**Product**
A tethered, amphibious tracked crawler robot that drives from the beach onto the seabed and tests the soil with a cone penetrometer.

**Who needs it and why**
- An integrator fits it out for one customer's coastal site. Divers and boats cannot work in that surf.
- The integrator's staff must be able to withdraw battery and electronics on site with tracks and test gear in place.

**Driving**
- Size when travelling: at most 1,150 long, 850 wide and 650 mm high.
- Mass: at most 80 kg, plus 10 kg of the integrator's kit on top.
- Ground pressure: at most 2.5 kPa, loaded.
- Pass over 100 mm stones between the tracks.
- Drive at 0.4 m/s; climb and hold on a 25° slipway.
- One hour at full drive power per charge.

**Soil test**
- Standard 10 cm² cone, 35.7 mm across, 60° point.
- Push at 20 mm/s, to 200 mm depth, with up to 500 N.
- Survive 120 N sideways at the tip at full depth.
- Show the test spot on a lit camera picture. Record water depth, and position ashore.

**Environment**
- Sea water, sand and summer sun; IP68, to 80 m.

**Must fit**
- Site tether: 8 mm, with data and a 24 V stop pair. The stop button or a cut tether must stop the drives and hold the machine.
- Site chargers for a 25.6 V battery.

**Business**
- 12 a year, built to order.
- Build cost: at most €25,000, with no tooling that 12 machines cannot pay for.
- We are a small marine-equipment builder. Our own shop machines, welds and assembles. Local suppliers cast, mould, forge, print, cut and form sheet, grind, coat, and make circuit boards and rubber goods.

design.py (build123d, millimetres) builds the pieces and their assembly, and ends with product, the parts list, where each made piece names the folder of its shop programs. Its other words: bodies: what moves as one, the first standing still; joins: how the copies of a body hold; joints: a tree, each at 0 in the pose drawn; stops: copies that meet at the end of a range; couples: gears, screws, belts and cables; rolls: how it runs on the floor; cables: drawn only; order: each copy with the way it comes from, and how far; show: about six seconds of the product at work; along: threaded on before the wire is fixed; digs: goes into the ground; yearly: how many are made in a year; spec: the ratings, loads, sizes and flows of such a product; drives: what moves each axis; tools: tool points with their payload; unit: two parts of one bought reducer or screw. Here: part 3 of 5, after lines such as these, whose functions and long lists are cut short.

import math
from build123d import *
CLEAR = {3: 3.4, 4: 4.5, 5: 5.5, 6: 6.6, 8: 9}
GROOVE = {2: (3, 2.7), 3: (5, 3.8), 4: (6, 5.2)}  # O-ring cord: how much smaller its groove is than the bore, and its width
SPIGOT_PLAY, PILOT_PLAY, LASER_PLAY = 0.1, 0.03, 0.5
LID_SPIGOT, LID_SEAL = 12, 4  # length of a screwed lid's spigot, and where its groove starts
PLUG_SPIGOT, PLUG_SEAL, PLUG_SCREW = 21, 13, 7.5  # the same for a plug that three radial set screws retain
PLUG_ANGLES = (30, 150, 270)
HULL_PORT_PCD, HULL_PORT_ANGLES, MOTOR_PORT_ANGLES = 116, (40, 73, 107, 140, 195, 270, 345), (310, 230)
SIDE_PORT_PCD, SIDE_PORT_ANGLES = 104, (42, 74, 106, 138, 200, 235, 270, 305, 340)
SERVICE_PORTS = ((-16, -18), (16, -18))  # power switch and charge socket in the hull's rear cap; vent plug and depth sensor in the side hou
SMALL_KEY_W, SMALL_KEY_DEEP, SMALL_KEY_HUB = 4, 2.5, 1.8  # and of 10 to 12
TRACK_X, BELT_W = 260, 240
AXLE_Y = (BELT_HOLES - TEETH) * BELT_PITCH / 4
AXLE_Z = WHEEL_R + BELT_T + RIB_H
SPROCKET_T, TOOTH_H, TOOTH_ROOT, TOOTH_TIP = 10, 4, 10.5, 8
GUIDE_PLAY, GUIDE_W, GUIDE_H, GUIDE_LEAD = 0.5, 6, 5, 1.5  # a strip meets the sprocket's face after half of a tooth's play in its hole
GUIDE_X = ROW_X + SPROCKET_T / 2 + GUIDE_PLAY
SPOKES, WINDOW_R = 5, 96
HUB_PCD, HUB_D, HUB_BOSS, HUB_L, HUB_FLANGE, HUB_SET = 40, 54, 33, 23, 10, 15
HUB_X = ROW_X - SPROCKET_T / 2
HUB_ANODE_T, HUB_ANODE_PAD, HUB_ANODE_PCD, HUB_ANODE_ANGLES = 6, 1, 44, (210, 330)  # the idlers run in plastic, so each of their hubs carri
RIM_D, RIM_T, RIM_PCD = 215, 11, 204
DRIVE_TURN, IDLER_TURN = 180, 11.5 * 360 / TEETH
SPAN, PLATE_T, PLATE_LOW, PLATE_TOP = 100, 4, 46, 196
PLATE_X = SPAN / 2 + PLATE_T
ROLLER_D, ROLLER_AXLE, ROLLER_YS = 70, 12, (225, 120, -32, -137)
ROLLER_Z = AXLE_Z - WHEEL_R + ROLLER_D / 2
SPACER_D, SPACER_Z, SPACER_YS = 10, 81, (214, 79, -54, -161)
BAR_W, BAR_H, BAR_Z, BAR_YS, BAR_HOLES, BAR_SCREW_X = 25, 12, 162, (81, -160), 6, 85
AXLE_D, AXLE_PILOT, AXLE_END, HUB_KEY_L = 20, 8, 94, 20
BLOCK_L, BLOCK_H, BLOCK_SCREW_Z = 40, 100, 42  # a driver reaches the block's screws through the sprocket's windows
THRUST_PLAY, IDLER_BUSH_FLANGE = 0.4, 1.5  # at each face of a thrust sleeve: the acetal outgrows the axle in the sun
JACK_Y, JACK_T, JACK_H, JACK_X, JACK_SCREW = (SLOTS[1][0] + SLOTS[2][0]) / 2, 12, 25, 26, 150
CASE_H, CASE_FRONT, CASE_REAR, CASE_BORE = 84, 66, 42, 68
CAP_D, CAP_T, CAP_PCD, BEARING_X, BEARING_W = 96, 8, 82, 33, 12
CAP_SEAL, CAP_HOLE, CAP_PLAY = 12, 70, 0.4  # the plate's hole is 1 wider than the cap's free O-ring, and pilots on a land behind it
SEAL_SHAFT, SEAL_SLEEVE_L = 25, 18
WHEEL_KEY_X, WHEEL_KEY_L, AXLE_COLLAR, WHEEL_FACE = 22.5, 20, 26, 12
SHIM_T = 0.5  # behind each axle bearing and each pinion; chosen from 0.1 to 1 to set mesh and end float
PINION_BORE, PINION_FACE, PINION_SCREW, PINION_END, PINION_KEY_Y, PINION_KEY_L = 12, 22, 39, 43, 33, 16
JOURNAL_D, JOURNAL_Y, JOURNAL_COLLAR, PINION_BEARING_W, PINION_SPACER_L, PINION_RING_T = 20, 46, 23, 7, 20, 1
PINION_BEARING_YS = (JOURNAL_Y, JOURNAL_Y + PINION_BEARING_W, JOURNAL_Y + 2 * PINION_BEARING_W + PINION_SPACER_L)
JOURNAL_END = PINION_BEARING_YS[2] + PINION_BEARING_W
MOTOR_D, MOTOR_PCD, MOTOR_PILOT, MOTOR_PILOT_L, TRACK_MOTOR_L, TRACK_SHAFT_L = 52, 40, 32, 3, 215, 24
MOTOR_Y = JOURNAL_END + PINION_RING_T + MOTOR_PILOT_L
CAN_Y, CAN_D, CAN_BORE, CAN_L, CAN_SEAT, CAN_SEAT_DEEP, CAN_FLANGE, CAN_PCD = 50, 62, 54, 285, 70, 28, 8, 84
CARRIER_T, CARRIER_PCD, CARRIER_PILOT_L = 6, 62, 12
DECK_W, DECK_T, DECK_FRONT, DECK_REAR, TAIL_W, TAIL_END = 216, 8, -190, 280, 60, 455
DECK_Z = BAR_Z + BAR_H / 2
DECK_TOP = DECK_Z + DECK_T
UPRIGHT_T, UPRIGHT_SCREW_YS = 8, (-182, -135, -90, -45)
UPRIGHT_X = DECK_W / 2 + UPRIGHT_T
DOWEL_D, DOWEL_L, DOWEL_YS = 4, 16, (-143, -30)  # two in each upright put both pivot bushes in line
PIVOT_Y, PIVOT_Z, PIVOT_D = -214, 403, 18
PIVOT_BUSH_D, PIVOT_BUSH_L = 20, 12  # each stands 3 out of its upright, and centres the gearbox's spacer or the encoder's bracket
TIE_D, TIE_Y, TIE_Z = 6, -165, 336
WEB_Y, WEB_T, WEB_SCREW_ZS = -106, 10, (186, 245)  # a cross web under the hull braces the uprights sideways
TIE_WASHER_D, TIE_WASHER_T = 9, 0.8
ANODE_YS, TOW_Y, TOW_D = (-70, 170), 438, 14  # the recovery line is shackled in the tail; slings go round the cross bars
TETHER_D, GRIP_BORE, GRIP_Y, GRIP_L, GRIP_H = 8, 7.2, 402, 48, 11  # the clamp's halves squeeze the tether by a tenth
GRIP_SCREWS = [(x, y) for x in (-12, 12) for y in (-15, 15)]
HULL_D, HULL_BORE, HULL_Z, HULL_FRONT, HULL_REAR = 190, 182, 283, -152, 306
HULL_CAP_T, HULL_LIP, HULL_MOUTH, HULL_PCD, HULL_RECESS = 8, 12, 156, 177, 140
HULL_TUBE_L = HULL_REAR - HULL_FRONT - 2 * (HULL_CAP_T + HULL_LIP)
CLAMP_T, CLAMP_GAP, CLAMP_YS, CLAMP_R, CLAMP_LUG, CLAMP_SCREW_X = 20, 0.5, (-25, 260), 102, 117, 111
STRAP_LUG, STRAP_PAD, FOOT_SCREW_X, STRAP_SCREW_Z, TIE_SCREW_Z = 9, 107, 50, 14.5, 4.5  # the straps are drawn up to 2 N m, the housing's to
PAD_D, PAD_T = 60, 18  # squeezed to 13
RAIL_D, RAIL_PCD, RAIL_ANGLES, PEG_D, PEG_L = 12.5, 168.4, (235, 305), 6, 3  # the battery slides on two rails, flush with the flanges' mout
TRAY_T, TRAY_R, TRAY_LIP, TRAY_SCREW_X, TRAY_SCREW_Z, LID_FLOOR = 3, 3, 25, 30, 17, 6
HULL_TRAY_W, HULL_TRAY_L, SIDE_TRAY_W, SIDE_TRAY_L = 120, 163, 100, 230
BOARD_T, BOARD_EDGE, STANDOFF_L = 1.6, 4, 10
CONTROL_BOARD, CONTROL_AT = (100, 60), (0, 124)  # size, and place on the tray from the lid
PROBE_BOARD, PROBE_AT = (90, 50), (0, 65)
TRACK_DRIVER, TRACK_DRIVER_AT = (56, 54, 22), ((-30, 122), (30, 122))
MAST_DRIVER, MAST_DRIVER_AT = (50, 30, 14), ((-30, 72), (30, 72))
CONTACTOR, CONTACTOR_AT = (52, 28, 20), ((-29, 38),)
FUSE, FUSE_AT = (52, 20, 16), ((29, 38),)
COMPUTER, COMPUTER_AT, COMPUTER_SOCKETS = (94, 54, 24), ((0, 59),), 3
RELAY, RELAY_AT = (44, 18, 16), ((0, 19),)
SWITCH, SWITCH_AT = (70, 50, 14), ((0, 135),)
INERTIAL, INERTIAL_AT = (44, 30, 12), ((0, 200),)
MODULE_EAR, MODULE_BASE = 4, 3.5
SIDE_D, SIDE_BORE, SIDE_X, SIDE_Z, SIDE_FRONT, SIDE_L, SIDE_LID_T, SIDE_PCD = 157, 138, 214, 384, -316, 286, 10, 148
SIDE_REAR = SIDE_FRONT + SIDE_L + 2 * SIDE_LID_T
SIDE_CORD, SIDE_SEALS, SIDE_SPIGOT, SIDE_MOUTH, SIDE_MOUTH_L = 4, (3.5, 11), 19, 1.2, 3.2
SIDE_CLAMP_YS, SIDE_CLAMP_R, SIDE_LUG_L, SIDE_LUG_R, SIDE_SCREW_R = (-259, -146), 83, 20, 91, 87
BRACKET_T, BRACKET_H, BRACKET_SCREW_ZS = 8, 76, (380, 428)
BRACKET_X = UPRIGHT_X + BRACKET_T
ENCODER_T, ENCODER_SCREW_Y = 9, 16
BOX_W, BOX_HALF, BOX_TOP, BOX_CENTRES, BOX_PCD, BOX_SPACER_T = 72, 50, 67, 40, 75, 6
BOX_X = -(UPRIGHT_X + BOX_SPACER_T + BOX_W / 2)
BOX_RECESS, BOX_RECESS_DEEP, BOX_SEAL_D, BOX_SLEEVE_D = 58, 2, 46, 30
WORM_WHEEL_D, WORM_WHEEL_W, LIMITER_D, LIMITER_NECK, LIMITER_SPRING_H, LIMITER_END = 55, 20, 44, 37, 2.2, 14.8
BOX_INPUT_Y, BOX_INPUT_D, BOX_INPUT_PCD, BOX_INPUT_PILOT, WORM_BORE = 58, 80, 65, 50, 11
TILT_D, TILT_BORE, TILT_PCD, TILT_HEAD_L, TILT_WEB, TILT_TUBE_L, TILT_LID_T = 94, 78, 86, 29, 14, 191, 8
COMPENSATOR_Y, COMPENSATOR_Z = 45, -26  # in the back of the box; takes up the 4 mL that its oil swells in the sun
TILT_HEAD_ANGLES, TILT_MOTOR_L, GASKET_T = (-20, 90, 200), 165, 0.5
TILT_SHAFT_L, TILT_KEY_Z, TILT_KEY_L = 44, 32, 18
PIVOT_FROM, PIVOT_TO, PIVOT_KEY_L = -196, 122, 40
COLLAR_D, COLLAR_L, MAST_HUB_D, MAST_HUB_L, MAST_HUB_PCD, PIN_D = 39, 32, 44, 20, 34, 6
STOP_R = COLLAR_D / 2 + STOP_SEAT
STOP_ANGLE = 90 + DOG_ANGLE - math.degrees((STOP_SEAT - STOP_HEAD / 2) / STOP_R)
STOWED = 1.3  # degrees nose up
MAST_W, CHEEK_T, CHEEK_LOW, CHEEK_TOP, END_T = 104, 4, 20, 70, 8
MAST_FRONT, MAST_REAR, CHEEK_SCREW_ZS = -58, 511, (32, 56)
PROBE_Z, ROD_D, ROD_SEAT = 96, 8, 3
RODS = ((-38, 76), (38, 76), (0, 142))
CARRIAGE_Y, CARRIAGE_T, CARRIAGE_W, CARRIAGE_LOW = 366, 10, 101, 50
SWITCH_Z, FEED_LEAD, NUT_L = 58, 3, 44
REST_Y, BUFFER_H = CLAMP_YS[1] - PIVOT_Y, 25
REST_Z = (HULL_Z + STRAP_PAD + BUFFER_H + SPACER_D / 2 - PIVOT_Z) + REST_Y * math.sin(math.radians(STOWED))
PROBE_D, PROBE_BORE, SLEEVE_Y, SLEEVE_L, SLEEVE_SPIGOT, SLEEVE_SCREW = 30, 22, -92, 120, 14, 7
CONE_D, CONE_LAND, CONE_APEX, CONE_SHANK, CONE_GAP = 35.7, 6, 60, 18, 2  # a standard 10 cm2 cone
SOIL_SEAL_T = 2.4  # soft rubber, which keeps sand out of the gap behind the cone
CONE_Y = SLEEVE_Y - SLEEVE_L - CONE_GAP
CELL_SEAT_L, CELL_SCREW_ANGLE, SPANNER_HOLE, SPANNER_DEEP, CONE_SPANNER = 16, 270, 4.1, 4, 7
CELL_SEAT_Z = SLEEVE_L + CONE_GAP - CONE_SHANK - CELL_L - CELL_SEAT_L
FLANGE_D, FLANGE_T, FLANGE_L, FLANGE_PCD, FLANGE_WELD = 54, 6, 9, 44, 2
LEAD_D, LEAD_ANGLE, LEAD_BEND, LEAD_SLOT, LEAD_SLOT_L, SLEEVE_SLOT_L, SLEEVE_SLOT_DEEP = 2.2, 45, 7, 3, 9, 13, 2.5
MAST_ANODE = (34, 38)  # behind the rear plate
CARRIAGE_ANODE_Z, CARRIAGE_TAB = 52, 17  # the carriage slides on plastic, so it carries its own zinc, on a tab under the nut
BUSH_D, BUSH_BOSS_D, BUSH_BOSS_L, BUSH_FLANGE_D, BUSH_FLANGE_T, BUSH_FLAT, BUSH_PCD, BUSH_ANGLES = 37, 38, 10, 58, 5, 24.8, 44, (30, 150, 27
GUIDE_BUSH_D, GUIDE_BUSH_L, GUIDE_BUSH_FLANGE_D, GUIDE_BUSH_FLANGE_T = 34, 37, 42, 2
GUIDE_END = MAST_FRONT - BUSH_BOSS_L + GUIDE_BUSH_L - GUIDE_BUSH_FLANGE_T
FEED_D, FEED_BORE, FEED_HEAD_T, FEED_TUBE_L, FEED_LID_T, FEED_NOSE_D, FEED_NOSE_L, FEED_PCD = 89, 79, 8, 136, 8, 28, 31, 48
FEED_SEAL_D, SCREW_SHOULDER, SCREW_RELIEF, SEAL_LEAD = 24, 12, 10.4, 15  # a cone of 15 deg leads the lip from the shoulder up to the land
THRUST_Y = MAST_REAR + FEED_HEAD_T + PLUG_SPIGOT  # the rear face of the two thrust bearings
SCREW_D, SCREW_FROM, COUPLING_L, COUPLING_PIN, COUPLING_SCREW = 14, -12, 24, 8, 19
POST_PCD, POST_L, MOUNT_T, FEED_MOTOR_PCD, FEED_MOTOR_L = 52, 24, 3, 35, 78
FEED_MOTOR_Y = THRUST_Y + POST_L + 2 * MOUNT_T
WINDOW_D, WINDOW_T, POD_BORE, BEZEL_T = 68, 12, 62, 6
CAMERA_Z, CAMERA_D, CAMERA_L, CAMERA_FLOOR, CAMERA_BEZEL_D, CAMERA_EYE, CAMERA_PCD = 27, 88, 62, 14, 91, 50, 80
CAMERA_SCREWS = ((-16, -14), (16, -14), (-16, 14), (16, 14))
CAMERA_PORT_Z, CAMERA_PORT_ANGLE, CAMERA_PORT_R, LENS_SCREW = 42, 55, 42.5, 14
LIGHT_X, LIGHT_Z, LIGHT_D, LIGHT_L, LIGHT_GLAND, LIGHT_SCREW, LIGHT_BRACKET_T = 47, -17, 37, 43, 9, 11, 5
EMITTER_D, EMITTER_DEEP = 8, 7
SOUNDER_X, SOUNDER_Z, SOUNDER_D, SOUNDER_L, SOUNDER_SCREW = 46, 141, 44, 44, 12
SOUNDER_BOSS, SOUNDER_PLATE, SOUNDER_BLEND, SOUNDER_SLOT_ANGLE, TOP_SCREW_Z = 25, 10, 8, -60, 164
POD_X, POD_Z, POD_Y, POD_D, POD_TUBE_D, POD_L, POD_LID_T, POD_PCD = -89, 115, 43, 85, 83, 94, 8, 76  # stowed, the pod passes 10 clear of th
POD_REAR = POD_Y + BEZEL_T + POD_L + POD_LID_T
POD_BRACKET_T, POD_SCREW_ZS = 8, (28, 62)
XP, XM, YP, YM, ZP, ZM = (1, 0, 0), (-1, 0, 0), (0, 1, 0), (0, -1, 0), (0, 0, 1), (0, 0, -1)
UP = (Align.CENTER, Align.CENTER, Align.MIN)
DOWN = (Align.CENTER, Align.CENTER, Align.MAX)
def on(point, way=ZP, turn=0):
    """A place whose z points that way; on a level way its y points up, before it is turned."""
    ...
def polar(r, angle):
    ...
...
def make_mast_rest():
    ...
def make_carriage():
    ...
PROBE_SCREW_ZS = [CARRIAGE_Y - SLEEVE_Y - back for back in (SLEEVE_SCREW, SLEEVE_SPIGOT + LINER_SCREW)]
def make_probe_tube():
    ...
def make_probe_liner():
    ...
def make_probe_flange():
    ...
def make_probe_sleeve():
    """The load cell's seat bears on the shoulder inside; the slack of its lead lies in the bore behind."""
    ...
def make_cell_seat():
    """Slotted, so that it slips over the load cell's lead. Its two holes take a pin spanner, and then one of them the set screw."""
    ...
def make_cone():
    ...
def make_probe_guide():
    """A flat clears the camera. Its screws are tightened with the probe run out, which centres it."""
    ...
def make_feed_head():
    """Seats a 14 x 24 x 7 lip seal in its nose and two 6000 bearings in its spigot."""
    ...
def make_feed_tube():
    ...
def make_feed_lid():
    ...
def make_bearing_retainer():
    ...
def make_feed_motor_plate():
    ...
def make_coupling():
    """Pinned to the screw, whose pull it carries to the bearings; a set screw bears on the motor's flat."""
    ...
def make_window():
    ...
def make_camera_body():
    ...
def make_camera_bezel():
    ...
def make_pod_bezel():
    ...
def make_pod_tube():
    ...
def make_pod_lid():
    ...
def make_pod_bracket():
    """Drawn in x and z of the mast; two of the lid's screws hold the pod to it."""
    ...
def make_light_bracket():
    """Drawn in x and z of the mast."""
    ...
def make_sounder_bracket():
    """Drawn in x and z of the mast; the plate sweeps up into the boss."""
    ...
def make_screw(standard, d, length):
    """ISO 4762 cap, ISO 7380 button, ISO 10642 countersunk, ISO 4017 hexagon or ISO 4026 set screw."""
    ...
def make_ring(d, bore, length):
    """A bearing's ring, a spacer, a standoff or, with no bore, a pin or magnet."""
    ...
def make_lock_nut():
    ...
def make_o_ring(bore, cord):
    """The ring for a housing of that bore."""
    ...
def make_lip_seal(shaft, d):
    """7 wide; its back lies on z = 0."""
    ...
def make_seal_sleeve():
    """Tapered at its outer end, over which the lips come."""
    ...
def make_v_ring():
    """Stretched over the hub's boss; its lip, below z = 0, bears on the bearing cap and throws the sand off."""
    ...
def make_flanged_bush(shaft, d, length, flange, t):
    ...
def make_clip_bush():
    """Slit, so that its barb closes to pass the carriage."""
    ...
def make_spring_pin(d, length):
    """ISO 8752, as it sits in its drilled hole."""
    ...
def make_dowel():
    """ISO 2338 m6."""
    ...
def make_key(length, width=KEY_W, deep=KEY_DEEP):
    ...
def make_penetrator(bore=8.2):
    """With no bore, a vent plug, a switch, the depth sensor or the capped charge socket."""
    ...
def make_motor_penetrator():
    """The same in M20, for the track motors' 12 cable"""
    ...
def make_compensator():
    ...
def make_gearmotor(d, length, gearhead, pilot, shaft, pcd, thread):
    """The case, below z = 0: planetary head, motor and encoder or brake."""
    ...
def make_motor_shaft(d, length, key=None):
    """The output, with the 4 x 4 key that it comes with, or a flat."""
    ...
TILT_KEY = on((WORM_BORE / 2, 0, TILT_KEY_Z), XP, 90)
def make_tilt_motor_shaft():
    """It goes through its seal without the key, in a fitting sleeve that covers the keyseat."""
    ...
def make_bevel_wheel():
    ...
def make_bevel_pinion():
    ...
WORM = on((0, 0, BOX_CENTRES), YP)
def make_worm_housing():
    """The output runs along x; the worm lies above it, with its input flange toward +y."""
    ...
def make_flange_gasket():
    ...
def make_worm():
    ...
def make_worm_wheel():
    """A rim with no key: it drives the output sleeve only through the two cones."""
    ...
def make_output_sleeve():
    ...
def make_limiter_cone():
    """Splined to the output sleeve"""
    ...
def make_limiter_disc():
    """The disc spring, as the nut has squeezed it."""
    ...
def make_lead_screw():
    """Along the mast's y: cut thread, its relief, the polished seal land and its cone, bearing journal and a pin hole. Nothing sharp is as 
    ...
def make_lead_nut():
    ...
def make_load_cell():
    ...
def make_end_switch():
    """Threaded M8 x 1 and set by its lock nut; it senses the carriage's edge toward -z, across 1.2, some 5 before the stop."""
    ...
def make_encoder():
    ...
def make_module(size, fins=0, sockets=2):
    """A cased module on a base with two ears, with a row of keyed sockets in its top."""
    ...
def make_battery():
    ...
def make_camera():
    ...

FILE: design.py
def make_light_body():
    r = LIGHT_D / 2
    with BuildPart() as part:
        turned((0, -LIGHT_GLAND), (3.4, -LIGHT_GLAND, 0.5), (3.4, 0), (r, 0, 1), (r, LIGHT_L - 12), (r - 1, LIGHT_L - 11), (r - 1, LIGHT_L - 7), (r, LIGHT_L - 6), (r, LIGHT_L, 1), (12.5, LIGHT_L, 0.8), (12.5, LIGHT_L - 4), (10, LIGHT_L - 4), (EMITTER_D / 2 + 1, LIGHT_L - EMITTER_DEEP), (0, LIGHT_L - EMITTER_DEEP))
        drilled(3, 8, circle_of(2 * LIGHT_SCREW, spaced(2), 0, ZM))
        drilled(2.5, 2, circle_of(31, spaced(4, 15), LIGHT_L))
    return part.part


def make_sounder():
    r = SOUNDER_D / 2
    with BuildPart() as part:
        turned((0, 0), (r - 1, 0, 1), (r - 1, SOUNDER_L - 3), (r, SOUNDER_L - 3), (r, SOUNDER_L, 0.8), (0, SOUNDER_L))
        drilled(3, 8, circle_of(2 * SOUNDER_SCREW, spaced(2), 0, ZM))
    return part.part


def make_patch():
    with BuildPart() as part:
        Box(25, 25, 3.6, align=UP)
        Box(21, 21, 4, align=UP)
    return part.part


def make_buffer():
    with BuildPart() as part:
        turned((0, -10), (3, -10, 0.6), (3, 0), (10, 0), (10, BUFFER_H, 1.5), (0, BUFFER_H))
    return part.part


def make_anode(d, screw, seat):
    hole = CLEAR[screw] / 2
    with BuildPart() as part:
        turned((hole, 0), (d / 2, 0), (d / 2 - 3, seat + screw), (screw + 1, seat + screw), (screw + 1, seat), (hole, seat))
    return part.part


def make_hub_anode():
    """Half a ring above z = 0, on two pads that stand it off the tips of the sprocket's screws."""
    with BuildPart() as part:
        with BuildSketch(Plane.XY.offset(HUB_ANODE_PAD)):
            Circle(HUB_D / 2)
            Circle(HUB_BOSS / 2 + 0.5, mode=Mode.SUBTRACT)
            Rectangle(HUB_D, HUB_D, align=(Align.CENTER, Align.MIN), mode=Mode.SUBTRACT)
        extrude(amount=HUB_ANODE_T - HUB_ANODE_PAD)
        with Locations(*circle_of(HUB_ANODE_PCD, HUB_ANODE_ANGLES)):
            Cylinder(4.5, HUB_ANODE_PAD, align=UP)
        drilled(CLEAR[4], HUB_ANODE_T, circle_of(HUB_ANODE_PCD, HUB_ANODE_ANGLES, HUB_ANODE_T))
    return part.part


def make_tether_grip():
    """One half of the clamp, below z = 0, with flared mouths."""
    with BuildPart() as part:
        Box(36, GRIP_L, GRIP_H, align=DOWN)
        Cylinder(GRIP_BORE / 2, GRIP_L, rotation=(90, 0, 0), mode=Mode.SUBTRACT)
        with Locations(*[on((0, s * GRIP_L / 2, 0), (0, s, 0)) for s in (-1, 1)]):
            Cone(GRIP_BORE / 2, GRIP_BORE / 2 + 3, 5, align=DOWN, mode=Mode.SUBTRACT)
        drilled(CLEAR[5], GRIP_H, [on((x, y, 0)) for x, y in GRIP_SCREWS])
    return part.part


# ---------------------------------------------------------------- Where things sit
SIDES = (-1, 1)
TRACKS = [Pos(side * TRACK_X, 0, 0) for side in SIDES]  # right, left


def across(x, y, z, turn=0):
    """A place on each side of each track, facing outward; turned alike about the axle."""
    return [track * on((s * x, y, z), (s, 0, 0), turn if s < 0 else 180 - turn) for track in TRACKS for s in SIDES]


def each(places, *within):
    return [place * p for place in places for p in within]


def row(x, points):
    return [track * on((s * x, y, z), (s, 0, 0)) for track in TRACKS for s in SIDES for y, z in points]


def seal_at(start, cord):
    return Pos(0, 0, -start - GROOVE[cord][1] / 2)


DRIVE_AXLES = each(TRACKS, on((0, AXLE_Y, AXLE_Z), XP, 180 - DRIVE_TURN))
IDLER_AXLES = each(TRACKS, on((0, -AXLE_Y, AXLE_Z), XP, 180 - IDLER_TURN))
HUBS = across(HUB_X, AXLE_Y, AXLE_Z, DRIVE_TURN) + across(HUB_X, -AXLE_Y, AXLE_Z, IDLER_TURN)
HUB_ANODES = each(HUBS[4:], Pos(0, 0, -HUB_FLANGE) * Rot(0, 180, 0))
CASES = each(TRACKS, on((0, AXLE_Y, AXLE_Z), XP))
CAPS = across(PLATE_X, AXLE_Y, AXLE_Z)
PINIONS = each(TRACKS, on((0, AXLE_Y, AXLE_Z), YM, 180))
PINION_SPACERS = each(PINIONS, Pos(0, 0, PINION_BEARING_YS[2] - PINION_SPACER_L))
TRACK_MOTORS = each(TRACKS, on((0, AXLE_Y - MOTOR_Y, AXLE_Z), YP))
CARRIERS = each(TRACKS, on((0, AXLE_Y - CAN_Y, AXLE_Z), YP))
CANS = each(TRACKS, on((0, AXLE_Y - CAN_Y, AXLE_Z), YM))
CAN_PLUGS = each(CANS, Pos(0, 0, CAN_L))
JACKS = each(TRACKS, *[on((x, BLOCK_L / 2 - AXLE_Y, AXLE_Z), YP) for x in (-JACK_X, JACK_X)])
HULL_CAPS = [on((0, HULL_FRONT + HULL_CAP_T, HULL_Z), YM), on((0, HULL_REAR - HULL_CAP_T, HULL_Z), YP)]
HULL_CLAMPS = [on((0, y - s * CLAMP_T / 2, HULL_Z), (0, s, 0)) for y, s in zip(CLAMP_YS, SIDES)]
HULL_FLANGES = each(HULL_CAPS, Pos(0, 0, -HULL_LIP))
HULL_TRAY = Pos(0, HULL_REAR - HULL_CAP_T - LID_FLOOR, HULL_Z) * Rot(0, 0, 180)
HULL_PORTS = dict(zip(("tilt", "antenna", "feed", "stop", "link", "tether", "vent", "power", "charge"),
                      each(HULL_CAPS[1:], *circle_of(HULL_PORT_PCD, HULL_PORT_ANGLES, HULL_CAP_T), *[Pos(x, y, HULL_CAP_T) for x, y in SERVICE_PORTS])))
MOTOR_CONNECTORS = each(HULL_CAPS[1:], *circle_of(HULL_PORT_PCD, MOTOR_PORT_ANGLES, HULL_CAP_T))
SIDE_LIDS = [on((SIDE_X, SIDE_FRONT + SIDE_LID_T, SIDE_Z), YM), on((SIDE_X, SIDE_REAR - SIDE_LID_T, SIDE_Z), YP)]
SIDE_TRAY = Pos(SIDE_X, SIDE_REAR - SIDE_LID_T - LID_FLOOR, SIDE_Z) * Rot(0, 0, 180)
SIDE_PORTS = each(SIDE_LIDS[1:], *circle_of(SIDE_PORT_PCD, SIDE_PORT_ANGLES, SIDE_LID_T))
SIDE_VENT, DEPTH_PORT = each(SIDE_LIDS[1:], *[Pos(x, y, SIDE_LID_T) for x, y in SERVICE_PORTS])
STANDOFFS = [HULL_TRAY * Pos(x, y) for x, y in board_holes(CONTROL_BOARD, CONTROL_AT)] + [SIDE_TRAY * Pos(x, y) for x, y in board_holes(PROBE_BOARD, PROBE_AT)]
DOWELS = [on((s * UPRIGHT_X, y, DECK_Z + DECK_T / 2), (-s, 0, 0)) for s in SIDES for y in DOWEL_YS]
TIE_ENDS = [on((s * UPRIGHT_X, TIE_Y, TIE_Z), (s, 0, 0)) for s in SIDES]
BOX = Pos(BOX_X, PIVOT_Y, PIVOT_Z)
TILT_HEAD = BOX * on((0, BOX_INPUT_Y + GASKET_T + TILT_HEAD_L, BOX_CENTRES), YM)
SCREW_SEALS = each([TILT_HEAD], *circle_of(MOTOR_PCD, spaced(4), TILT_HEAD_L + 2), *circle_of(BOX_INPUT_PCD, spaced(4, 45), -LID_SPIGOT, ZM))
TILT_MOTOR = TILT_HEAD * Pos(0, 0, TILT_HEAD_L - TILT_WEB) * Rot(0, 0, 45)
TILT_LID = TILT_HEAD * Rot(0, 180, 0) * Pos(0, 0, TILT_TUBE_L)
MAST = Pos(0, PIVOT_Y, PIVOT_Z) * Rot(-STOWED, 0, 0)
PIVOT = MAST * on((0, 0, 0), XP)
BOX_OUTPUT = PIVOT * Pos(0, 0, BOX_X)
COLLARS = [MAST * on((s * COLLAR_X, 0, 0), (-s, 0, 0), 90 + 90 * s) for s in SIDES]


def ahead(y, x=0, z=PROBE_Z, turn=0):
    """A place on the mast that faces forward."""
    return MAST * on((x, y, z), YM, turn)


def astern(y, x=0, z=PROBE_Z, turn=0):
    return MAST * on((x, y, z), YP, turn)


def on_cheek(side, points, x=MAST_W / 2 + CHEEK_T):
    return [MAST * on((side * x, y, z), (side, 0, 0)) for y, z in points]


FEED_HEAD, FEED_LID = ahead(MAST_REAR + FEED_HEAD_T), astern(MAST_REAR + FEED_HEAD_T + FEED_TUBE_L)
CAMERA = ahead(MAST_FRONT, 0, CAMERA_Z)
CAMERA_PORT = CAMERA * radial(CAMERA_PORT_R, [CAMERA_PORT_ANGLE], CAMERA_PORT_Z)[0]
POD_FACE, POD_LID = ahead(POD_Y + BEZEL_T, POD_X, POD_Z), astern(POD_REAR - POD_LID_T, POD_X, POD_Z)
WINDOWS = [CAMERA * Pos(0, 0, CAMERA_L), POD_FACE]
LIGHTS = [ahead(MAST_FRONT + END_T, x, LIGHT_Z) for x in (-LIGHT_X, LIGHT_X)]
SOUNDER = ahead(MAST_FRONT - SOUNDER_BOSS, SOUNDER_X, SOUNDER_Z)
PLUGGED = [(CAN_PLUGS[0], CAN_D), (CAN_PLUGS[1], CAN_D), (HULL_FLANGES[0], HULL_D), (HULL_FLANGES[1], HULL_D), (FEED_HEAD, FEED_D), (FEED_LID, FEED_D)]
RETAINERS = [place * p for place, d in PLUGGED for p in radial(d / 2, PLUG_ANGLES, -PLUG_SCREW)]
MOTOR_PORTS = each(CAN_PLUGS, Pos(0, 0, 8))
PORTS = [TILT_LID * Pos(0, 0, TILT_LID_T), FEED_LID * Pos(0, 0, FEED_LID_T), POD_LID * Pos(0, 0, POD_LID_T), CAMERA_PORT]
CONNECTORS = [HULL_PORTS[name] for name in ("tilt", "antenna", "feed", "link", "tether")] + SIDE_PORTS
HUB_SET_SCREWS = each(HUBS, *radial(AXLE_D / 2 - 0.02 + 6, [90], -HUB_SET))
PROBE = ahead(CARRIAGE_Y, turn=LEAD_ANGLE)
CELL_SEAT = ahead(SLEEVE_Y - CELL_SEAT_Z, turn=LEAD_ANGLE)
PROBE_SCREWS = [PROBE * p for z in PROBE_SCREW_ZS for p in radial(14.8, [180 - LEAD_ANGLE], z)] + each([CELL_SEAT], *radial(14.8, [CELL_SCREW_ANGLE], CELL_SEAT_L / 2))
MAST_ANODES = [astern(MAST_REAR, *MAST_ANODE), astern(CARRIAGE_Y + CARRIAGE_T, 0, CARRIAGE_ANODE_Z)]
COUPLING_SET = each([astern(THRUST_Y)], *radial(8.5, [45], COUPLING_SCREW))
PINION_SET = each(PINIONS, *radial(11, [90], PINION_SCREW))

# Name: standard, diameter, length. All are A4-70 stainless; in metal they are fitted with medium thread-locker, which also keeps the water out of the thread.
# Threads, head seats and anode seats are masked for anodising, so each screw bonds its pieces: deck, uprights and tracks to the deck's anodes, the mast to its own.
# What runs in plastic has zinc of its own: the carriage, to whose masked face the probe's flange is screwed, and each idler hub.
SCREWS = {
    "Hub screw": (4762, 5, 20), "Rim screw": (7380, 3, 16), "Hub set screw": (4026, 6, 6), "Cap screw": (4762, 5, 25), "Spacer screw": (4762, 5, 16),
    "Roller screw": (7380, 6, 16), "Block screw": (4762, 6, 20), "Jack bar screw": (7380, 6, 16), "Jack screw": (4017, 8, JACK_SCREW), "Bar screw": (4762, 5, 16),
    "Can screw": (4762, 5, 20), "Gearhead screw": (4762, 5, 55), "Motor screw": (4762, 4, 12), "Pinion set screw": (4026, 4, 5), "Retaining screw": (4026, 4, 8), "Deck screw": (4762, 6, 20),
    "Upright screw": (7380, 4, 16), "Tie screw": (4762, 3, 16), "Anode screw": (4762, 6, 16), "Grip screw": (4762, 5, 30), "Strap screw": (4762, 5, 20), "Clamp tie screw": (7380, 3, 10),
    "Hull screw": (4762, 3, 14), "Tray screw": (7380, 4, 10), "Module screw": (4762, 3, 6), "Housing screw": (4762, 3, 20), "Housing strap screw": (4762, 4, 30),
    "Saddle screw": (10642, 5, 14), "Bracket screw": (4762, 6, 16), "Encoder screw": (7380, 3, 10), "Gearbox screw": (4762, 6, 25), "Tilt motor screw": (7380, 5, 25),
    "Tilt head screw": (4762, 5, 50), "Tilt tube screw": (4762, 3, 35), "Lid screw": (4762, 3, 16), "Stop screw": (4762, 8, 12), "Cheek screw": (7380, 4, 12),
    "Rest screw": (7380, 5, 16), "Rod screw": (4762, 4, 16), "Rear rod screw": (10642, 4, 16), "Top rod screw": (4762, 4, 25), "Sounder bracket screw": (7380, 4, 16), "Flange screw": (7380, 4, 25),
    "Probe set screw": (4026, 4, 6), "Guide screw": (4762, 3, 12), "Feed head screw": (4762, 5, 16), "Post screw": (4762, 4, 40), "Feed motor screw": (4762, 4, 12),
    "Coupling set screw": (4026, 4, 5), "Camera screw": (4762, 4, 20), "Bezel screw": (7380, 3, 12), "Lens screw": (4762, 3, 10), "Light screw": (7380, 3, 12),
    "Sounder screw": (4762, 3, 30), "Pod screw": (4762, 3, 25), "Pod bracket screw": (10642, 4, 12), "Web screw": (7380, 5, 20), "Mast anode screw": (4762, 5, 12),
    "Hub anode screw": (7380, 4, 14), "Test screw": (4762, 5, 8),
}
# Name: the housing's bore, cord
O_RINGS = {
    "Cap O-ring": (CASE_BORE, 2), "Can O-ring": (CAN_SEAT, 2), "Plug O-ring": (CAN_BORE, 2), "Flange O-ring": (HULL_BORE, 3), "Hull O-ring": (HULL_MOUTH, 3),
    "Housing O-ring": (SIDE_BORE, SIDE_CORD), "Clamp O-ring": (SIDE_D, SIDE_CORD), "Tilt O-ring": (TILT_BORE, 2), "Feed O-ring": (FEED_BORE, 2), "Window O-ring": (WINDOW_D, 2), "Pod O-ring": (POD_BORE, 2), "Cone O-ring": (PROBE_BORE, 2),
}


def placed(shape, places):
    return [place * shape for place in places]


def screws(name, places):
    return placed(make_screw(*SCREWS[name]), places)


def o_rings(name, places, *starts):
    bore, cord = O_RINGS[name]
    return placed(make_o_ring(bore, cord), each(places, *[seal_at(start, cord) for start in starts]))


def under_tray(points, z=0):
    return [HULL_TRAY * Pos(x, y, -z) * Rot(0, 180, 0) for x, y in points]


if __name__ == "__main__":
    pivot_ring = circle_of(BOX_PCD, spaced(4, 45))
    inside = [on((s * DECK_W / 2, PIVOT_Y, PIVOT_Z), (-s, 0, 0)) for s in SIDES]
    assembly = Compound(children=[
        Pos(0, 0, DECK_Z) * make_deck(),  # Deck-1
        *placed(make_cross_bar(), [Pos(0, y, BAR_Z) for y in BAR_YS]),  # Cross bar
        *placed(make_upright(), [on((x, 0, 0), XP) for x in (-UPRIGHT_X, DECK_W / 2)]),  # Upright
        on((-DECK_W / 2, TIE_Y, TIE_Z), XP) * make_tie_rod(),  # Tie rod-1
        *screws("Deck screw", [on((x, y, DECK_TOP)) for y in BAR_YS for x in (-BAR_SCREW_X, BAR_SCREW_X)] + [on((x, y, DECK_Z), ZM) for y in CLAMP_YS for x in (-FOOT_SCREW_X, FOOT_SCREW_X)]),  # Deck screw
        *screws("Upright screw", [on((s * UPRIGHT_X, y, DECK_Z + DECK_T / 2), (s, 0, 0)) for s in SIDES for y in UPRIGHT_SCREW_YS]),  # Upright screw
        *placed(make_dowel(), DOWELS),  # Upright dowel
        *placed(make_ring(TIE_WASHER_D, 3.2, TIE_WASHER_T), TIE_ENDS),  # Tie washer
        *screws("Tie screw", each(TIE_ENDS, Pos(0, 0, TIE_WASHER_T))),  # Tie screw
        on((0, WEB_Y + WEB_T / 2, 0), YM) * make_upright_web(),  # Upright web-1
        *screws("Web screw", [on((s * UPRIGHT_X, WEB_Y, z), (s, 0, 0)) for s in SIDES for z in WEB_SCREW_ZS]),  # Web screw
        *placed(make_anode(50, 6, 8), [on((0, y, DECK_Z), ZM) for y in ANODE_YS]),  # Anode
        *screws("Anode screw", [on((0, y, DECK_Z - 8), ZM) for y in ANODE_YS]),  # Anode screw
        *placed(make_tether_grip(), [on((0, GRIP_Y, DECK_TOP + GRIP_H), way) for way in (ZP, ZM)]),  # Tether grip
        *screws("Grip screw", [on((x, GRIP_Y + y, DECK_TOP + 2 * GRIP_H)) for x, y in GRIP_SCREWS]),  # Grip screw

        *placed(make_belt(), each(TRACKS, Pos(0, 0, AXLE_Z))),  # Belt
        *placed(make_guide_strip(), each(TRACKS, Pos(-GUIDE_X - GUIDE_W, 0, AXLE_Z), Pos(GUIDE_X, 0, AXLE_Z))),  # Guide strip
        *placed(make_outer_plate(), [on((x, 0, 0), XP) for x in (-TRACK_X - PLATE_X, TRACK_X + SPAN / 2)]),  # Outer plate
        *placed(make_inner_plate(), [on((x, 0, 0), XP) for x in (SPAN / 2 - TRACK_X, TRACK_X - PLATE_X)]),  # Inner plate
        *screws("Bar screw", [on((s * (TRACK_X + PLATE_X), y + dy, BAR_Z), (s, 0, 0)) for s in SIDES for y in BAR_YS for dy in (-BAR_HOLES, BAR_HOLES)]),  # Bar screw
        *placed(make_spacer(), each(TRACKS, *[on((-SPAN / 2, y, SPACER_Z), XP) for y in SPACER_YS])),  # Spacer
        *screws("Spacer screw", row(PLATE_X, [(y, SPACER_Z) for y in SPACER_YS])),  # Spacer screw
        *placed(make_roller_axle(), each(TRACKS, *[on((-SPAN / 2, y, ROLLER_Z), XP) for y in ROLLER_YS])),  # Roller axle
        *placed(make_road_roller(), each(TRACKS, *[on((0, y, ROLLER_Z), XP) for y in ROLLER_YS])),  # Road roller
        *screws("Roller screw", row(PLATE_X, [(y, ROLLER_Z) for y in ROLLER_YS])),  # Roller screw
        *placed(make_idler_block(), each(TRACKS, on((0, -AXLE_Y, AXLE_Z), XP))),  # Idler block
        *placed(make_flanged_bush(AXLE_D, 23, 21.5, 30, IDLER_BUSH_FLANGE), across(SPAN / 2, -AXLE_Y, AXLE_Z)),  # Idler bush
        *screws("Block screw", row(PLATE_X, [(-AXLE_Y, AXLE_Z + s * BLOCK_SCREW_Z) for s in SIDES])),  # Block screw
        *placed(make_jack_bar(), each(TRACKS, on((0, JACK_Y, AXLE_Z), XP))),  # Jack bar
        *screws("Jack bar screw", across(PLATE_X, JACK_Y, AXLE_Z)),  # Jack bar screw
        *screws("Jack screw", each(JACKS, Pos(0, 0, JACK_SCREW))),  # Jack screw
        *placed(make_lock_nut(), each(JACKS, Pos(0, 0, AXLE_Y + JACK_Y + (JACK_T - BLOCK_L) / 2))),  # Lock nut
        *placed(make_idler_axle(), IDLER_AXLES),  # Idler axle
        *placed(make_thrust_sleeve(), across(SPAN / 2 + IDLER_BUSH_FLANGE + THRUST_PLAY, -AXLE_Y, AXLE_Z)),  # Thrust sleeve
        *placed(make_hub(), HUBS),  # Hub
        *placed(make_key(HUB_KEY_L), each(DRIVE_AXLES + IDLER_AXLES, *HUB_KEYS)),  # Hub key
        *screws("Hub set screw", HUB_SET_SCREWS),  # Hub set screw
        *placed(make_sprocket(), HUBS),  # Sprocket
        *screws("Hub screw", each(HUBS, *circle_of(HUB_PCD, spaced(6), SPROCKET_T))),  # Hub screw
        *placed(make_idler_rim(), each(HUBS[4:], Pos(0, 0, SPROCKET_T))),  # Idler rim
        *screws("Rim screw", each(HUBS[4:], *circle_of(RIM_PCD, spaced(SPOKES), 0, ZM))),  # Rim screw
        *placed(make_hub_anode(), HUB_ANODES),  # Hub anode
        *screws("Hub anode screw", each(HUB_ANODES, *circle_of(HUB_ANODE_PCD, HUB_ANODE_ANGLES, HUB_ANODE_T))),  # Hub anode screw

        *placed(make_gear_case(), CASES),  # Gear case
        *screws("Test screw", each(CASES, TEST_PORT * Pos(0, 0, 1))),  # Test screw
        *placed(make_drive_axle(), DRIVE_AXLES),  # Drive axle
        *placed(make_bevel_wheel(), DRIVE_AXLES),  # Bevel wheel
        *placed(make_key(WHEEL_KEY_L), each(DRIVE_AXLES, WHEEL_KEY)),  # Wheel key
        *placed(make_bearing_cap(), CAPS),  # Bearing cap
        *o_rings("Cap O-ring", CAPS, CAP_SEAL),  # Cap O-ring
        *placed(make_ring(41.9, 30, SHIM_T), across(BEARING_X + BEARING_W, AXLE_Y, AXLE_Z)),  # Bearing shim
        *placed(make_ring(42, 27.6, BEARING_W), across(BEARING_X, AXLE_Y, AXLE_Z)),  # Axle bearing outer
        *placed(make_ring(27, AXLE_D, BEARING_W), across(BEARING_X, AXLE_Y, AXLE_Z)),  # Axle bearing inner
        *placed(make_seal_sleeve(), across(BEARING_X + BEARING_W, AXLE_Y, AXLE_Z)),  # Seal sleeve
        *placed(make_v_ring(), each(HUBS[:4], Pos(0, 0, -HUB_L))),  # V-ring
        *placed(make_lip_seal(SEAL_SHAFT, 35), each(CAPS, Pos(0, 0, CAP_T - 15), Pos(0, 0, CAP_T - 8))),  # Axle seal
        *screws("Cap screw", each(CAPS, *circle_of(CAP_PCD, spaced(4, 45), CAP_T))),  # Cap screw
        *placed(make_gearmotor(MOTOR_D, TRACK_MOTOR_L, 78, MOTOR_PILOT, PINION_BORE, MOTOR_PCD, 5), TRACK_MOTORS),  # Track motor
        *placed(make_motor_shaft(PINION_BORE, TRACK_SHAFT_L, PINION_KEY_L), TRACK_MOTORS),  # Track motor shaft
        *placed(make_bevel_pinion(), PINIONS),  # Bevel pinion
        *screws("Pinion set screw", PINION_SET),  # Pinion set screw
        *placed(make_pinion_shaft(), PINIONS),  # Pinion shaft
        *placed(make_key(PINION_KEY_L, SMALL_KEY_W, SMALL_KEY_DEEP), each(PINIONS, PINION_KEY)),  # Pinion key
        *placed(make_ring(18, PINION_BORE, SHIM_T), each(PINIONS, Pos(0, 0, PINION_END))),  # Pinion shim
        *placed(make_ring(MOTOR_PILOT, 24.4, PINION_BEARING_W), each(PINIONS, *[Pos(0, 0, y) for y in PINION_BEARING_YS])),  # Pinion bearing outer
        *placed(make_ring(23.8, JOURNAL_D, PINION_BEARING_W), each(PINIONS, *[Pos(0, 0, y) for y in PINION_BEARING_YS])),  # Pinion bearing inner
        *placed(make_ring(JOURNAL_COLLAR, JOURNAL_D + 0.1, PINION_SPACER_L), PINION_SPACERS),  # Pinion inner spacer
        *placed(make_ring(MOTOR_PILOT - 0.1, 29, PINION_SPACER_L), PINION_SPACERS),  # Pinion outer spacer
        *placed(make_ring(MOTOR_PILOT - 0.1, 26, PINION_RING_T), each(PINIONS, Pos(0, 0, JOURNAL_END))),  # Pinion thrust ring
        *placed(make_pinion_carrier(), CARRIERS),  # Pinion carrier
        *screws("Gearhead screw", each(CARRIERS, *circle_of(MOTOR_PCD, spaced(4, 45), CARRIER_T))),  # Gearhead screw
        *screws("Motor screw", each(CARRIERS, *circle_of(CARRIER_PCD, spaced(4), CARRIER_T))),  # Motor screw
        *placed(make_motor_can(), CANS),  # Motor can
        *o_rings("Can O-ring", CANS, CAN_Y + 2 - CASE_FRONT),  # Can O-ring
        *screws("Can screw", each(CANS, *circle_of(CAN_PCD, spaced(4, 45), CASE_FRONT - CAN_Y + CAN_FLANGE))),  # Can screw
        *placed(make_can_plug(), CAN_PLUGS),  # Can plug
        *o_rings("Plug O-ring", CAN_PLUGS, PLUG_SEAL),  # Plug O-ring
        *screws("Retaining screw", RETAINERS),  # Retaining screw
        *placed(make_penetrator(), PORTS),  # Penetrator
        *placed(make_penetrator(), CONNECTORS),  # Bulkhead connector
        *placed(make_motor_penetrator(), MOTOR_PORTS),  # Motor penetrator
        *placed(make_motor_penetrator(), MOTOR_CONNECTORS),  # Motor connector

        *placed(make_hull_saddle(), each(HULL_CLAMPS, Rot(0, 0, 180))),  # Hull saddle
        *placed(make_hull_strap(), HULL_CLAMPS),  # Hull strap
        *placed(make_clamp_tie(), [Pos(s * CLAMP_SCREW_X, sum(CLAMP_YS) / 2, HULL_Z + STRAP_LUG) for s in SIDES]),  # Clamp tie
        *screws("Strap screw", each(HULL_CLAMPS, *[on((s * CLAMP_SCREW_X, STRAP_LUG, STRAP_SCREW_Z), YP) for s in SIDES])),  # Strap screw
        *screws("Clamp tie screw", each(HULL_CLAMPS, *[on((s * CLAMP_SCREW_X, STRAP_LUG + 2, TIE_SCREW_Z), YP) for s in SIDES])),  # Clamp tie screw
        Pos(0, CLAMP_YS[1], HULL_Z + STRAP_PAD) * make_buffer(),  # Buffer-1
        HULL_FLANGES[1] * Rot(0, 180, 0) * make_hull_tube(),  # Hull tube-1
        *placed(make_hull_flange(), HULL_FLANGES),  # Hull flange
        *o_rings("Flange O-ring", HULL_FLANGES, PLUG_SEAL),  # Flange O-ring

        *placed(make_battery_rail(), each(HULL_FLANGES[1:], *circle_of(RAIL_PCD, RAIL_ANGLES, -HULL_TUBE_L / 2))),  # Battery rail
        HULL_CAPS[0] * Pos(0, 0, -PAD_T) * make_ring(PAD_D, 0, PAD_T),  # Battery pad-1
        HULL_CAPS[0] * make_hull_front_cap(),  # Hull front cap-1
        HULL_CAPS[1] * make_hull_rear_cap(),  # Hull rear cap-1
        *o_rings("Hull O-ring", HULL_CAPS, LID_SEAL),  # Hull O-ring
        *screws("Hull screw", each(HULL_CAPS, *circle_of(HULL_PCD, spaced(8), HULL_CAP_T))),  # Hull screw
        *placed(make_penetrator(0), [HULL_PORTS["vent"], SIDE_VENT]),  # Vent plug
        HULL_PORTS["stop"] * make_penetrator(0),  # Stop switch-1
        HULL_PORTS["power"] * make_penetrator(0),  # Power switch-1
        HULL_PORTS["charge"] * make_penetrator(0),  # Charge socket-1
        HULL_TRAY * make_hull_tray(),  # Hull tray-1
        HULL_TRAY * on((0, HULL_TRAY_L, 0), YP) * make_battery(),  # Battery-1
        *screws("Tray screw", [t * on((x, y, TRAY_SCREW_Z), way) for t, y, way in ((HULL_TRAY, TRAY_T, YP), (HULL_TRAY, HULL_TRAY_L - TRAY_T, YM), (SIDE_TRAY, TRAY_T, YP)) for x in (-TRAY_SCREW_X, TRAY_SCREW_X)]),  # Tray screw
        *placed(make_ring(4.2, 3, STANDOFF_L), STANDOFFS),  # Standoff
        HULL_TRAY * Pos(*CONTROL_AT, STANDOFF_L) * make_control_board(),  # Control board-1
        *placed(make_module(TRACK_DRIVER, 6), under_tray(TRACK_DRIVER_AT)),  # Track driver
        *placed(make_module(MAST_DRIVER, 4), under_tray(MAST_DRIVER_AT)),  # Mast driver
        *placed(make_module(CONTACTOR), under_tray(CONTACTOR_AT)),  # Contactor
        *placed(make_module(FUSE), under_tray(FUSE_AT)),  # Fuse
        HULL_TRAY * Pos(*COMPUTER_AT[0], TRAY_T) * make_module(COMPUTER, 10, COMPUTER_SOCKETS),  # Computer-1
        HULL_TRAY * Pos(*RELAY_AT[0], TRAY_T) * make_module(RELAY),  # Shore relay-1
        *screws("Module screw", each(STANDOFFS, Pos(0, 0, STANDOFF_L + BOARD_T)) + under_tray(UNDER_HULL_TRAY, MODULE_BASE) + [t * Pos(x, y, TRAY_T + MODULE_BASE) for t, holes in ((HULL_TRAY, ON_HULL_TRAY), (SIDE_TRAY, ON_SIDE_TRAY)) for x, y in holes]),  # Module screw

        on((UPRIGHT_X, 0, 0), XP) * make_housing_bracket(),  # Housing bracket-1
        *screws("Bracket screw", each(inside[1:], *pivot_ring)),  # Bracket screw
        *placed(make_housing_saddle(), [on((SIDE_X, y + CLAMP_T / 2, SIDE_Z), YM, 90) for y in SIDE_CLAMP_YS]),  # Housing saddle
        *screws("Saddle screw", [on((UPRIGHT_X + 0.1, y, z), XM) for y in SIDE_CLAMP_YS for z in BRACKET_SCREW_ZS]),  # Saddle screw
        *placed(make_housing_strap(), [on((SIDE_X, y + CLAMP_T / 2, SIDE_Z), YM, -90) for y in SIDE_CLAMP_YS]),  # Housing strap
        *screws("Housing strap screw", [on((SIDE_X + SIDE_LUG_L, y, SIDE_Z + s * SIDE_SCREW_R), XP) for y in SIDE_CLAMP_YS for s in SIDES]),  # Housing strap screw
        SIDE_LIDS[1] * Rot(0, 180, 0) * make_housing_tube(),  # Housing tube-1
        *placed(make_o_ring(*O_RINGS["Clamp O-ring"]), [on((SIDE_X, y, SIDE_Z), YP) for y in SIDE_CLAMP_YS]),  # Clamp O-ring
        SIDE_LIDS[0] * make_housing_front_lid(),  # Housing front lid-1
        SIDE_LIDS[1] * make_housing_rear_lid(),  # Housing rear lid-1
        *o_rings("Housing O-ring", SIDE_LIDS, *SIDE_SEALS),  # Housing O-ring
        *screws("Housing screw", each(SIDE_LIDS, *circle_of(SIDE_PCD, spaced(6), SIDE_LID_T))),  # Housing screw
        DEPTH_PORT * make_penetrator(0),  # Depth sensor-1
        SIDE_TRAY * make_housing_tray(),  # Housing tray-1
        SIDE_TRAY * Pos(*PROBE_AT, STANDOFF_L) * make_probe_board(),  # Probe board-1
        SIDE_TRAY * Pos(*SWITCH_AT[0], TRAY_T) * make_module(SWITCH),  # Network switch-1
        SIDE_TRAY * Pos(*INERTIAL_AT[0], TRAY_T) * make_module(INERTIAL),  # Inertial unit-1
        on((BRACKET_X, PIVOT_Y, PIVOT_Z), XP) * make_encoder(),  # Tilt encoder-1
        *screws("Encoder screw", [on((BRACKET_X + 4, PIVOT_Y + s * ENCODER_SCREW_Y, PIVOT_Z), XP) for s in SIDES]),  # Encoder screw

        BOX * on((BOX_W / 2, 0, 0), XP) * make_gearbox_spacer(),  # Gearbox spacer-1
        BOX * make_worm_housing(),  # Worm housing-1
        BOX * on((0, 4 - BOX_HALF, BOX_CENTRES), YM) * make_ring(38, 0, 3.5),  # Worm end cap-1
        *placed(make_ring(BOX_SEAL_D, BOX_SLEEVE_D + 0.1, 1.5), [BOX * on((s * (BOX_W / 2 - 4), 0, 0), (s, 0, 0)) for s in SIDES]),  # Worm output seal
        BOX * on((0, COMPENSATOR_Y, COMPENSATOR_Z), YP) * make_compensator(),  # Oil compensator-1
        BOX * WORM * Rot(0, 0, 135) * make_worm(),  # Worm-1
        BOX_OUTPUT * make_worm_wheel(),  # Worm wheel-1
        BOX_OUTPUT * make_output_sleeve(),  # Worm output sleeve-1
        BOX_OUTPUT * make_limiter_cone(),  # Limiter cone-1
        BOX_OUTPUT * Pos(0, 0, WORM_WHEEL_W / 2) * make_limiter_disc(),  # Limiter disc-1
        BOX_OUTPUT * Pos(0, 0, WORM_WHEEL_W / 2 + LIMITER_SPRING_H) * make_ring(LIMITER_NECK, BOX_SLEEVE_D, LIMITER_END - WORM_WHEEL_W / 2 - LIMITER_SPRING_H),  # Limiter nut-1
        *screws("Gearbox screw", each(inside[:1], *pivot_ring)),  # Gearbox screw
        TILT_HEAD * Pos(0, 0, TILT_HEAD_L) * make_flange_gasket(),  # Flange gasket-1
        TILT_HEAD * make_tilt_head(),  # Tilt head-1
        TILT_HEAD * Pos(0, 0, TILT_HEAD_L - 5.5) * make_lip_seal(WORM_BORE, 22),  # Tilt seal-1
        TILT_MOTOR * make_gearmotor(MOTOR_D, TILT_MOTOR_L, 62, MOTOR_PILOT, WORM_BORE, MOTOR_PCD, 5),  # Tilt motor-1
        TILT_MOTOR * make_tilt_motor_shaft(),  # Tilt motor shaft-1
        TILT_MOTOR * TILT_KEY * make_key(TILT_KEY_L, SMALL_KEY_W, SMALL_KEY_DEEP),  # Tilt key-1
        *placed(make_ring(9, 5.05, 1), SCREW_SEALS + each(CASES, TEST_PORT)),  # Bonded seal
        *screws("Tilt motor screw", each(SCREW_SEALS[:4], Pos(0, 0, 1))),  # Tilt motor screw
        *screws("Tilt head screw", each(SCREW_SEALS[4:], Pos(0, 0, 1))),  # Tilt head screw
        TILT_HEAD * Rot(0, 180, 0) * make_tilt_tube(),  # Tilt tube-1
        *screws("Tilt tube screw", each([TILT_HEAD], *circle_of(TILT_PCD, TILT_HEAD_ANGLES, TILT_HEAD_L))),  # Tilt tube screw
        TILT_LID * make_tilt_lid(),  # Tilt lid-1
        *o_rings("Tilt O-ring", [TILT_HEAD, TILT_LID], LID_SEAL),  # Tilt O-ring
        *screws("Lid screw", each([TILT_LID], *circle_of(TILT_PCD, spaced(6), TILT_LID_T)) + each([POD_LID], *circle_of(POD_PCD, (0, 60, 120, 300), POD_LID_T))),  # Lid screw
        *placed(make_flanged_bush(PIVOT_D, PIVOT_BUSH_D, PIVOT_BUSH_L, 26, 1), inside),  # Pivot bush
        PIVOT * make_pivot_shaft(),  # Pivot shaft-1
        PIVOT * PIVOT_KEY * make_key(PIVOT_KEY_L),  # Pivot key-1
        PIVOT * Pos(0, 0, PIVOT_TO - 3) * make_ring(6, 0, 3),  # Encoder magnet-1
        *placed(make_pivot_collar(), COLLARS),  # Pivot collar
        *placed(make_spring_pin(PIN_D, 36), each(COLLARS, *radial(0, [90], COLLAR_L / 2))),  # Collar pin
        *screws("Stop screw", [Pos(0, *polar(STOP_R, STOP_ANGLE)) * place for place in inside]),  # Stop screw

        MAST * on((-MAST_W / 2 - CHEEK_T, 0, 0), XP) * make_right_cheek(),  # Right cheek-1
        MAST * on((MAST_W / 2, 0, 0), XP) * make_left_cheek(),  # Left cheek-1
        PIVOT * make_mast_hub(),  # Mast hub-1
        *placed(make_spring_pin(PIN_D, 40), [astern(0, s * PIN_X, 0) for s in SIDES]),  # Cross pin
        *screws("Cheek screw", [p for s in SIDES for p in on_cheek(s, [polar(MAST_HUB_PCD / 2, a) for a in spaced(4, 45)] + [(y, z) for y in END_YS for z in CHEEK_SCREW_ZS])]),  # Cheek screw
        *screws("Pod bracket screw", [MAST * on((-MAST_W / 2 - 0.1, y, z), XP) for y, z in POD_SCREWS]),  # Pod bracket screw
        MAST * on((-MAST_W / 2, REST_Y, REST_Z), XP) * make_mast_rest(),  # Mast rest-1
        *screws("Rest screw", [p for s in SIDES for p in on_cheek(s, [(REST_Y, REST_Z)])]),  # Rest screw
        *placed(make_end_switch(), on_cheek(1, [(y, SWITCH_Z) for y in SWITCH_YS])),  # End switch
        ahead(MAST_FRONT + END_T, z=0) * make_front_plate(),  # Front plate-1
        astern(MAST_REAR - END_T, z=0) * make_rear_plate(),  # Rear plate-1
        *placed(make_anode(30, 5, 5), MAST_ANODES),  # Mast anode
        *screws("Mast anode screw", each(MAST_ANODES, Pos(0, 0, 5))),  # Mast anode screw
        *placed(make_guide_rod(), [astern(MAST_FRONT + END_T - ROD_SEAT, x, z) for x, z in RODS]),  # Guide rod
        *screws("Rod screw", [ahead(MAST_FRONT, x, z) for x, z in RODS[:2]]),  # Rod screw
        *screws("Rear rod screw", [astern(MAST_REAR - 0.1, x, z) for x, z in RODS]),  # Rear rod screw
        *screws("Top rod screw", [ahead(MAST_FRONT - SOUNDER_PLATE, *RODS[2])]),  # Top rod screw
        ahead(MAST_FRONT) * make_probe_guide(),  # Probe guide-1
        astern(GUIDE_END) * make_flanged_bush(PROBE_D, GUIDE_BUSH_D, GUIDE_BUSH_L, GUIDE_BUSH_FLANGE_D, GUIDE_BUSH_FLANGE_T),  # Guide bush-1
        *screws("Guide screw", each([ahead(MAST_FRONT)], *circle_of(BUSH_PCD, BUSH_ANGLES, BUSH_FLANGE_T))),  # Guide screw
        ahead(CARRIAGE_Y + CARRIAGE_T, z=0) * make_carriage(),  # Carriage-1
        *placed(make_clip_bush(), [ahead(CARRIAGE_Y, x, z) for x, z in RODS]),  # Carriage bush
        astern(CARRIAGE_Y + CARRIAGE_T) * make_lead_nut(),  # Lead nut-1
        PROBE * make_probe_tube(),  # Probe tube-1
        PROBE * make_probe_flange(),  # Probe flange-1
        *screws("Flange screw", each([ahead(CARRIAGE_Y)], *circle_of(FLANGE_PCD, spaced(4), FLANGE_T))),  # Flange screw
        ahead(SLEEVE_Y + SLEEVE_SPIGOT, turn=LEAD_ANGLE) * make_probe_liner(),  # Probe liner-1
        ahead(SLEEVE_Y, turn=LEAD_ANGLE) * make_probe_sleeve(),  # Probe sleeve-1
        CELL_SEAT * make_cell_seat(),  # Cell seat-1
        CELL_SEAT * Pos(0, 0, CELL_SEAT_L) * make_load_cell(),  # Load cell-1
        ahead(CONE_Y) * make_cone(),  # Cone-1
        *o_rings("Cone O-ring", [ahead(CONE_Y)], 12),  # Cone O-ring
        ahead(CONE_Y + (CONE_GAP + SOIL_SEAL_T) / 2) * make_ring(PROBE_D, PROBE_BORE - SPIGOT_PLAY, SOIL_SEAL_T),  # Soil seal-1
        *screws("Probe set screw", PROBE_SCREWS),  # Probe set screw
        FEED_HEAD * make_feed_head(),  # Feed head-1
        *screws("Feed head screw", each([ahead(MAST_REAR - END_T)], *circle_of(FEED_PCD, spaced(4, 45)))),  # Feed head screw
        ahead(MAST_REAR - FEED_NOSE_L + 7.5) * make_lip_seal(SCREW_D, FEED_SEAL_D),  # Feed seal-1
        *placed(make_ring(26, 15.7, 8), [ahead(THRUST_Y - 8), ahead(THRUST_Y)]),  # Thrust bearing outer
        *placed(make_ring(15.1, 10, 8), [ahead(THRUST_Y - 8), ahead(THRUST_Y)]),  # Thrust bearing inner
        astern(0, turn=45) * make_lead_screw(),  # Lead screw-1
        astern(THRUST_Y) * make_bearing_retainer(),  # Bearing retainer-1
        astern(THRUST_Y) * make_coupling(),  # Coupling-1
        astern(THRUST_Y) * radial(0, [45], COUPLING_PIN)[0] * make_spring_pin(3, 20),  # Coupling pin-1
        *screws("Coupling set screw", COUPLING_SET),  # Coupling set screw
        *placed(make_ring(8, 4.3, POST_L), each([astern(THRUST_Y + MOUNT_T)], *circle_of(POST_PCD, spaced(4)))),  # Motor post
        ahead(FEED_MOTOR_Y) * make_feed_motor_plate(),  # Feed motor plate-1
        *screws("Post screw", each([astern(FEED_MOTOR_Y)], *circle_of(POST_PCD, spaced(4)))),  # Post screw
        ahead(FEED_MOTOR_Y) * make_gearmotor(42, FEED_MOTOR_L, 30, 25, 8, FEED_MOTOR_PCD, 4),  # Feed motor-1
        ahead(FEED_MOTOR_Y, turn=135) * make_motor_shaft(8, 16),  # Feed motor shaft-1
        *screws("Feed motor screw", each([ahead(FEED_MOTOR_Y)], *circle_of(FEED_MOTOR_PCD, spaced(4, 45), MOUNT_T))),  # Feed motor screw
        astern(MAST_REAR + FEED_HEAD_T) * make_feed_tube(),  # Feed tube-1
        FEED_LID * make_feed_lid(),  # Feed lid-1
        *o_rings("Feed O-ring", [FEED_HEAD, FEED_LID], PLUG_SEAL),  # Feed O-ring

        CAMERA * Rot(0, 0, CAMERA_PORT_ANGLE) * make_camera_body(),  # Camera body-1
        CAMERA * Pos(0, 0, CAMERA_FLOOR) * make_camera(),  # Camera-1
        *screws("Lens screw", each([CAMERA], *circle_of(2 * LENS_SCREW, spaced(2, 90), CAMERA_FLOOR + 4))),  # Lens screw
        *placed(make_window(), WINDOWS),  # Window
        *o_rings("Window O-ring", WINDOWS, 3),  # Window O-ring
        WINDOWS[0] * make_camera_bezel(),  # Camera bezel-1
        POD_FACE * make_pod_bezel(),  # Pod bezel-1
        *screws("Bezel screw", each(WINDOWS[:1], *circle_of(CAMERA_PCD, spaced(4), BEZEL_T)) + each([POD_FACE], *circle_of(POD_PCD, spaced(6), BEZEL_T))),  # Bezel screw
        ahead(MAST_FRONT + END_T + LIGHT_BRACKET_T, z=0) * make_light_bracket(),  # Light bracket-1
        *screws("Camera screw", [astern(MAST_FRONT + END_T + LIGHT_BRACKET_T, x, CAMERA_Z + z) for x, z in CAMERA_SCREWS]),  # Camera screw
        *placed(make_light_body(), LIGHTS),  # Light
        *placed(make_ring(25, 0, 3), each(LIGHTS, Pos(0, 0, LIGHT_L - 4))),  # Light lens
        *placed(make_ring(EMITTER_D, 0, 1.5), each(LIGHTS, Pos(0, 0, LIGHT_L - EMITTER_DEEP))),  # Light emitter
        *screws("Light screw", each(LIGHTS, *circle_of(2 * LIGHT_SCREW, spaced(2), -LIGHT_BRACKET_T, ZM))),  # Light screw
        ahead(MAST_FRONT, z=0) * make_sounder_bracket(),  # Sounder bracket-1
        *screws("Sounder bracket screw", [ahead(MAST_FRONT - SOUNDER_PLATE, 0, TOP_SCREW_Z)]),  # Sounder bracket screw
        SOUNDER * make_sounder(),  # Sounder-1
        SOUNDER * Pos(0, 0, SOUNDER_L - 10) * make_ring(SOUNDER_D + 0.6, SOUNDER_D - 2, 7),  # Sounder ring-1
        *screws("Sounder screw", each([SOUNDER], *circle_of(2 * SOUNDER_SCREW, spaced(2), -SOUNDER_BOSS, ZM))),  # Sounder screw
        POD_FACE * Pos(0, 0, -POD_L) * make_pod_tube(),  # Pod tube-1
        POD_FACE * Pos(0, 0, -WINDOW_T - BOARD_T) * make_ring(WINDOW_D - 0.3, 0, BOARD_T),  # Antenna board-1
        POD_FACE * Pos(0, 0, -WINDOW_T) * Rot(0, 0, 50) * make_patch(),  # Antenna patch-1
        POD_LID * make_pod_lid(),  # Pod lid-1
        *o_rings("Pod O-ring", [POD_LID], LID_SEAL),  # Pod O-ring
        ahead(POD_REAR + POD_BRACKET_T, z=0) * make_pod_bracket(),  # Pod bracket-1
        *screws("Pod screw", each([POD_LID], *circle_of(POD_PCD, (180, 240), POD_LID_T + POD_BRACKET_T))),  # Pod screw
    ])


# ---------------------------------------------------------------- The product
def copies(name, *numbers):
    return [f"{name}-{n}" for n in numbers or (1,)]


def run(name, count, k=0):
    """The k-th run of so many copies."""
    return copies(name, *range(k * count + 1, (k + 1) * count + 1))
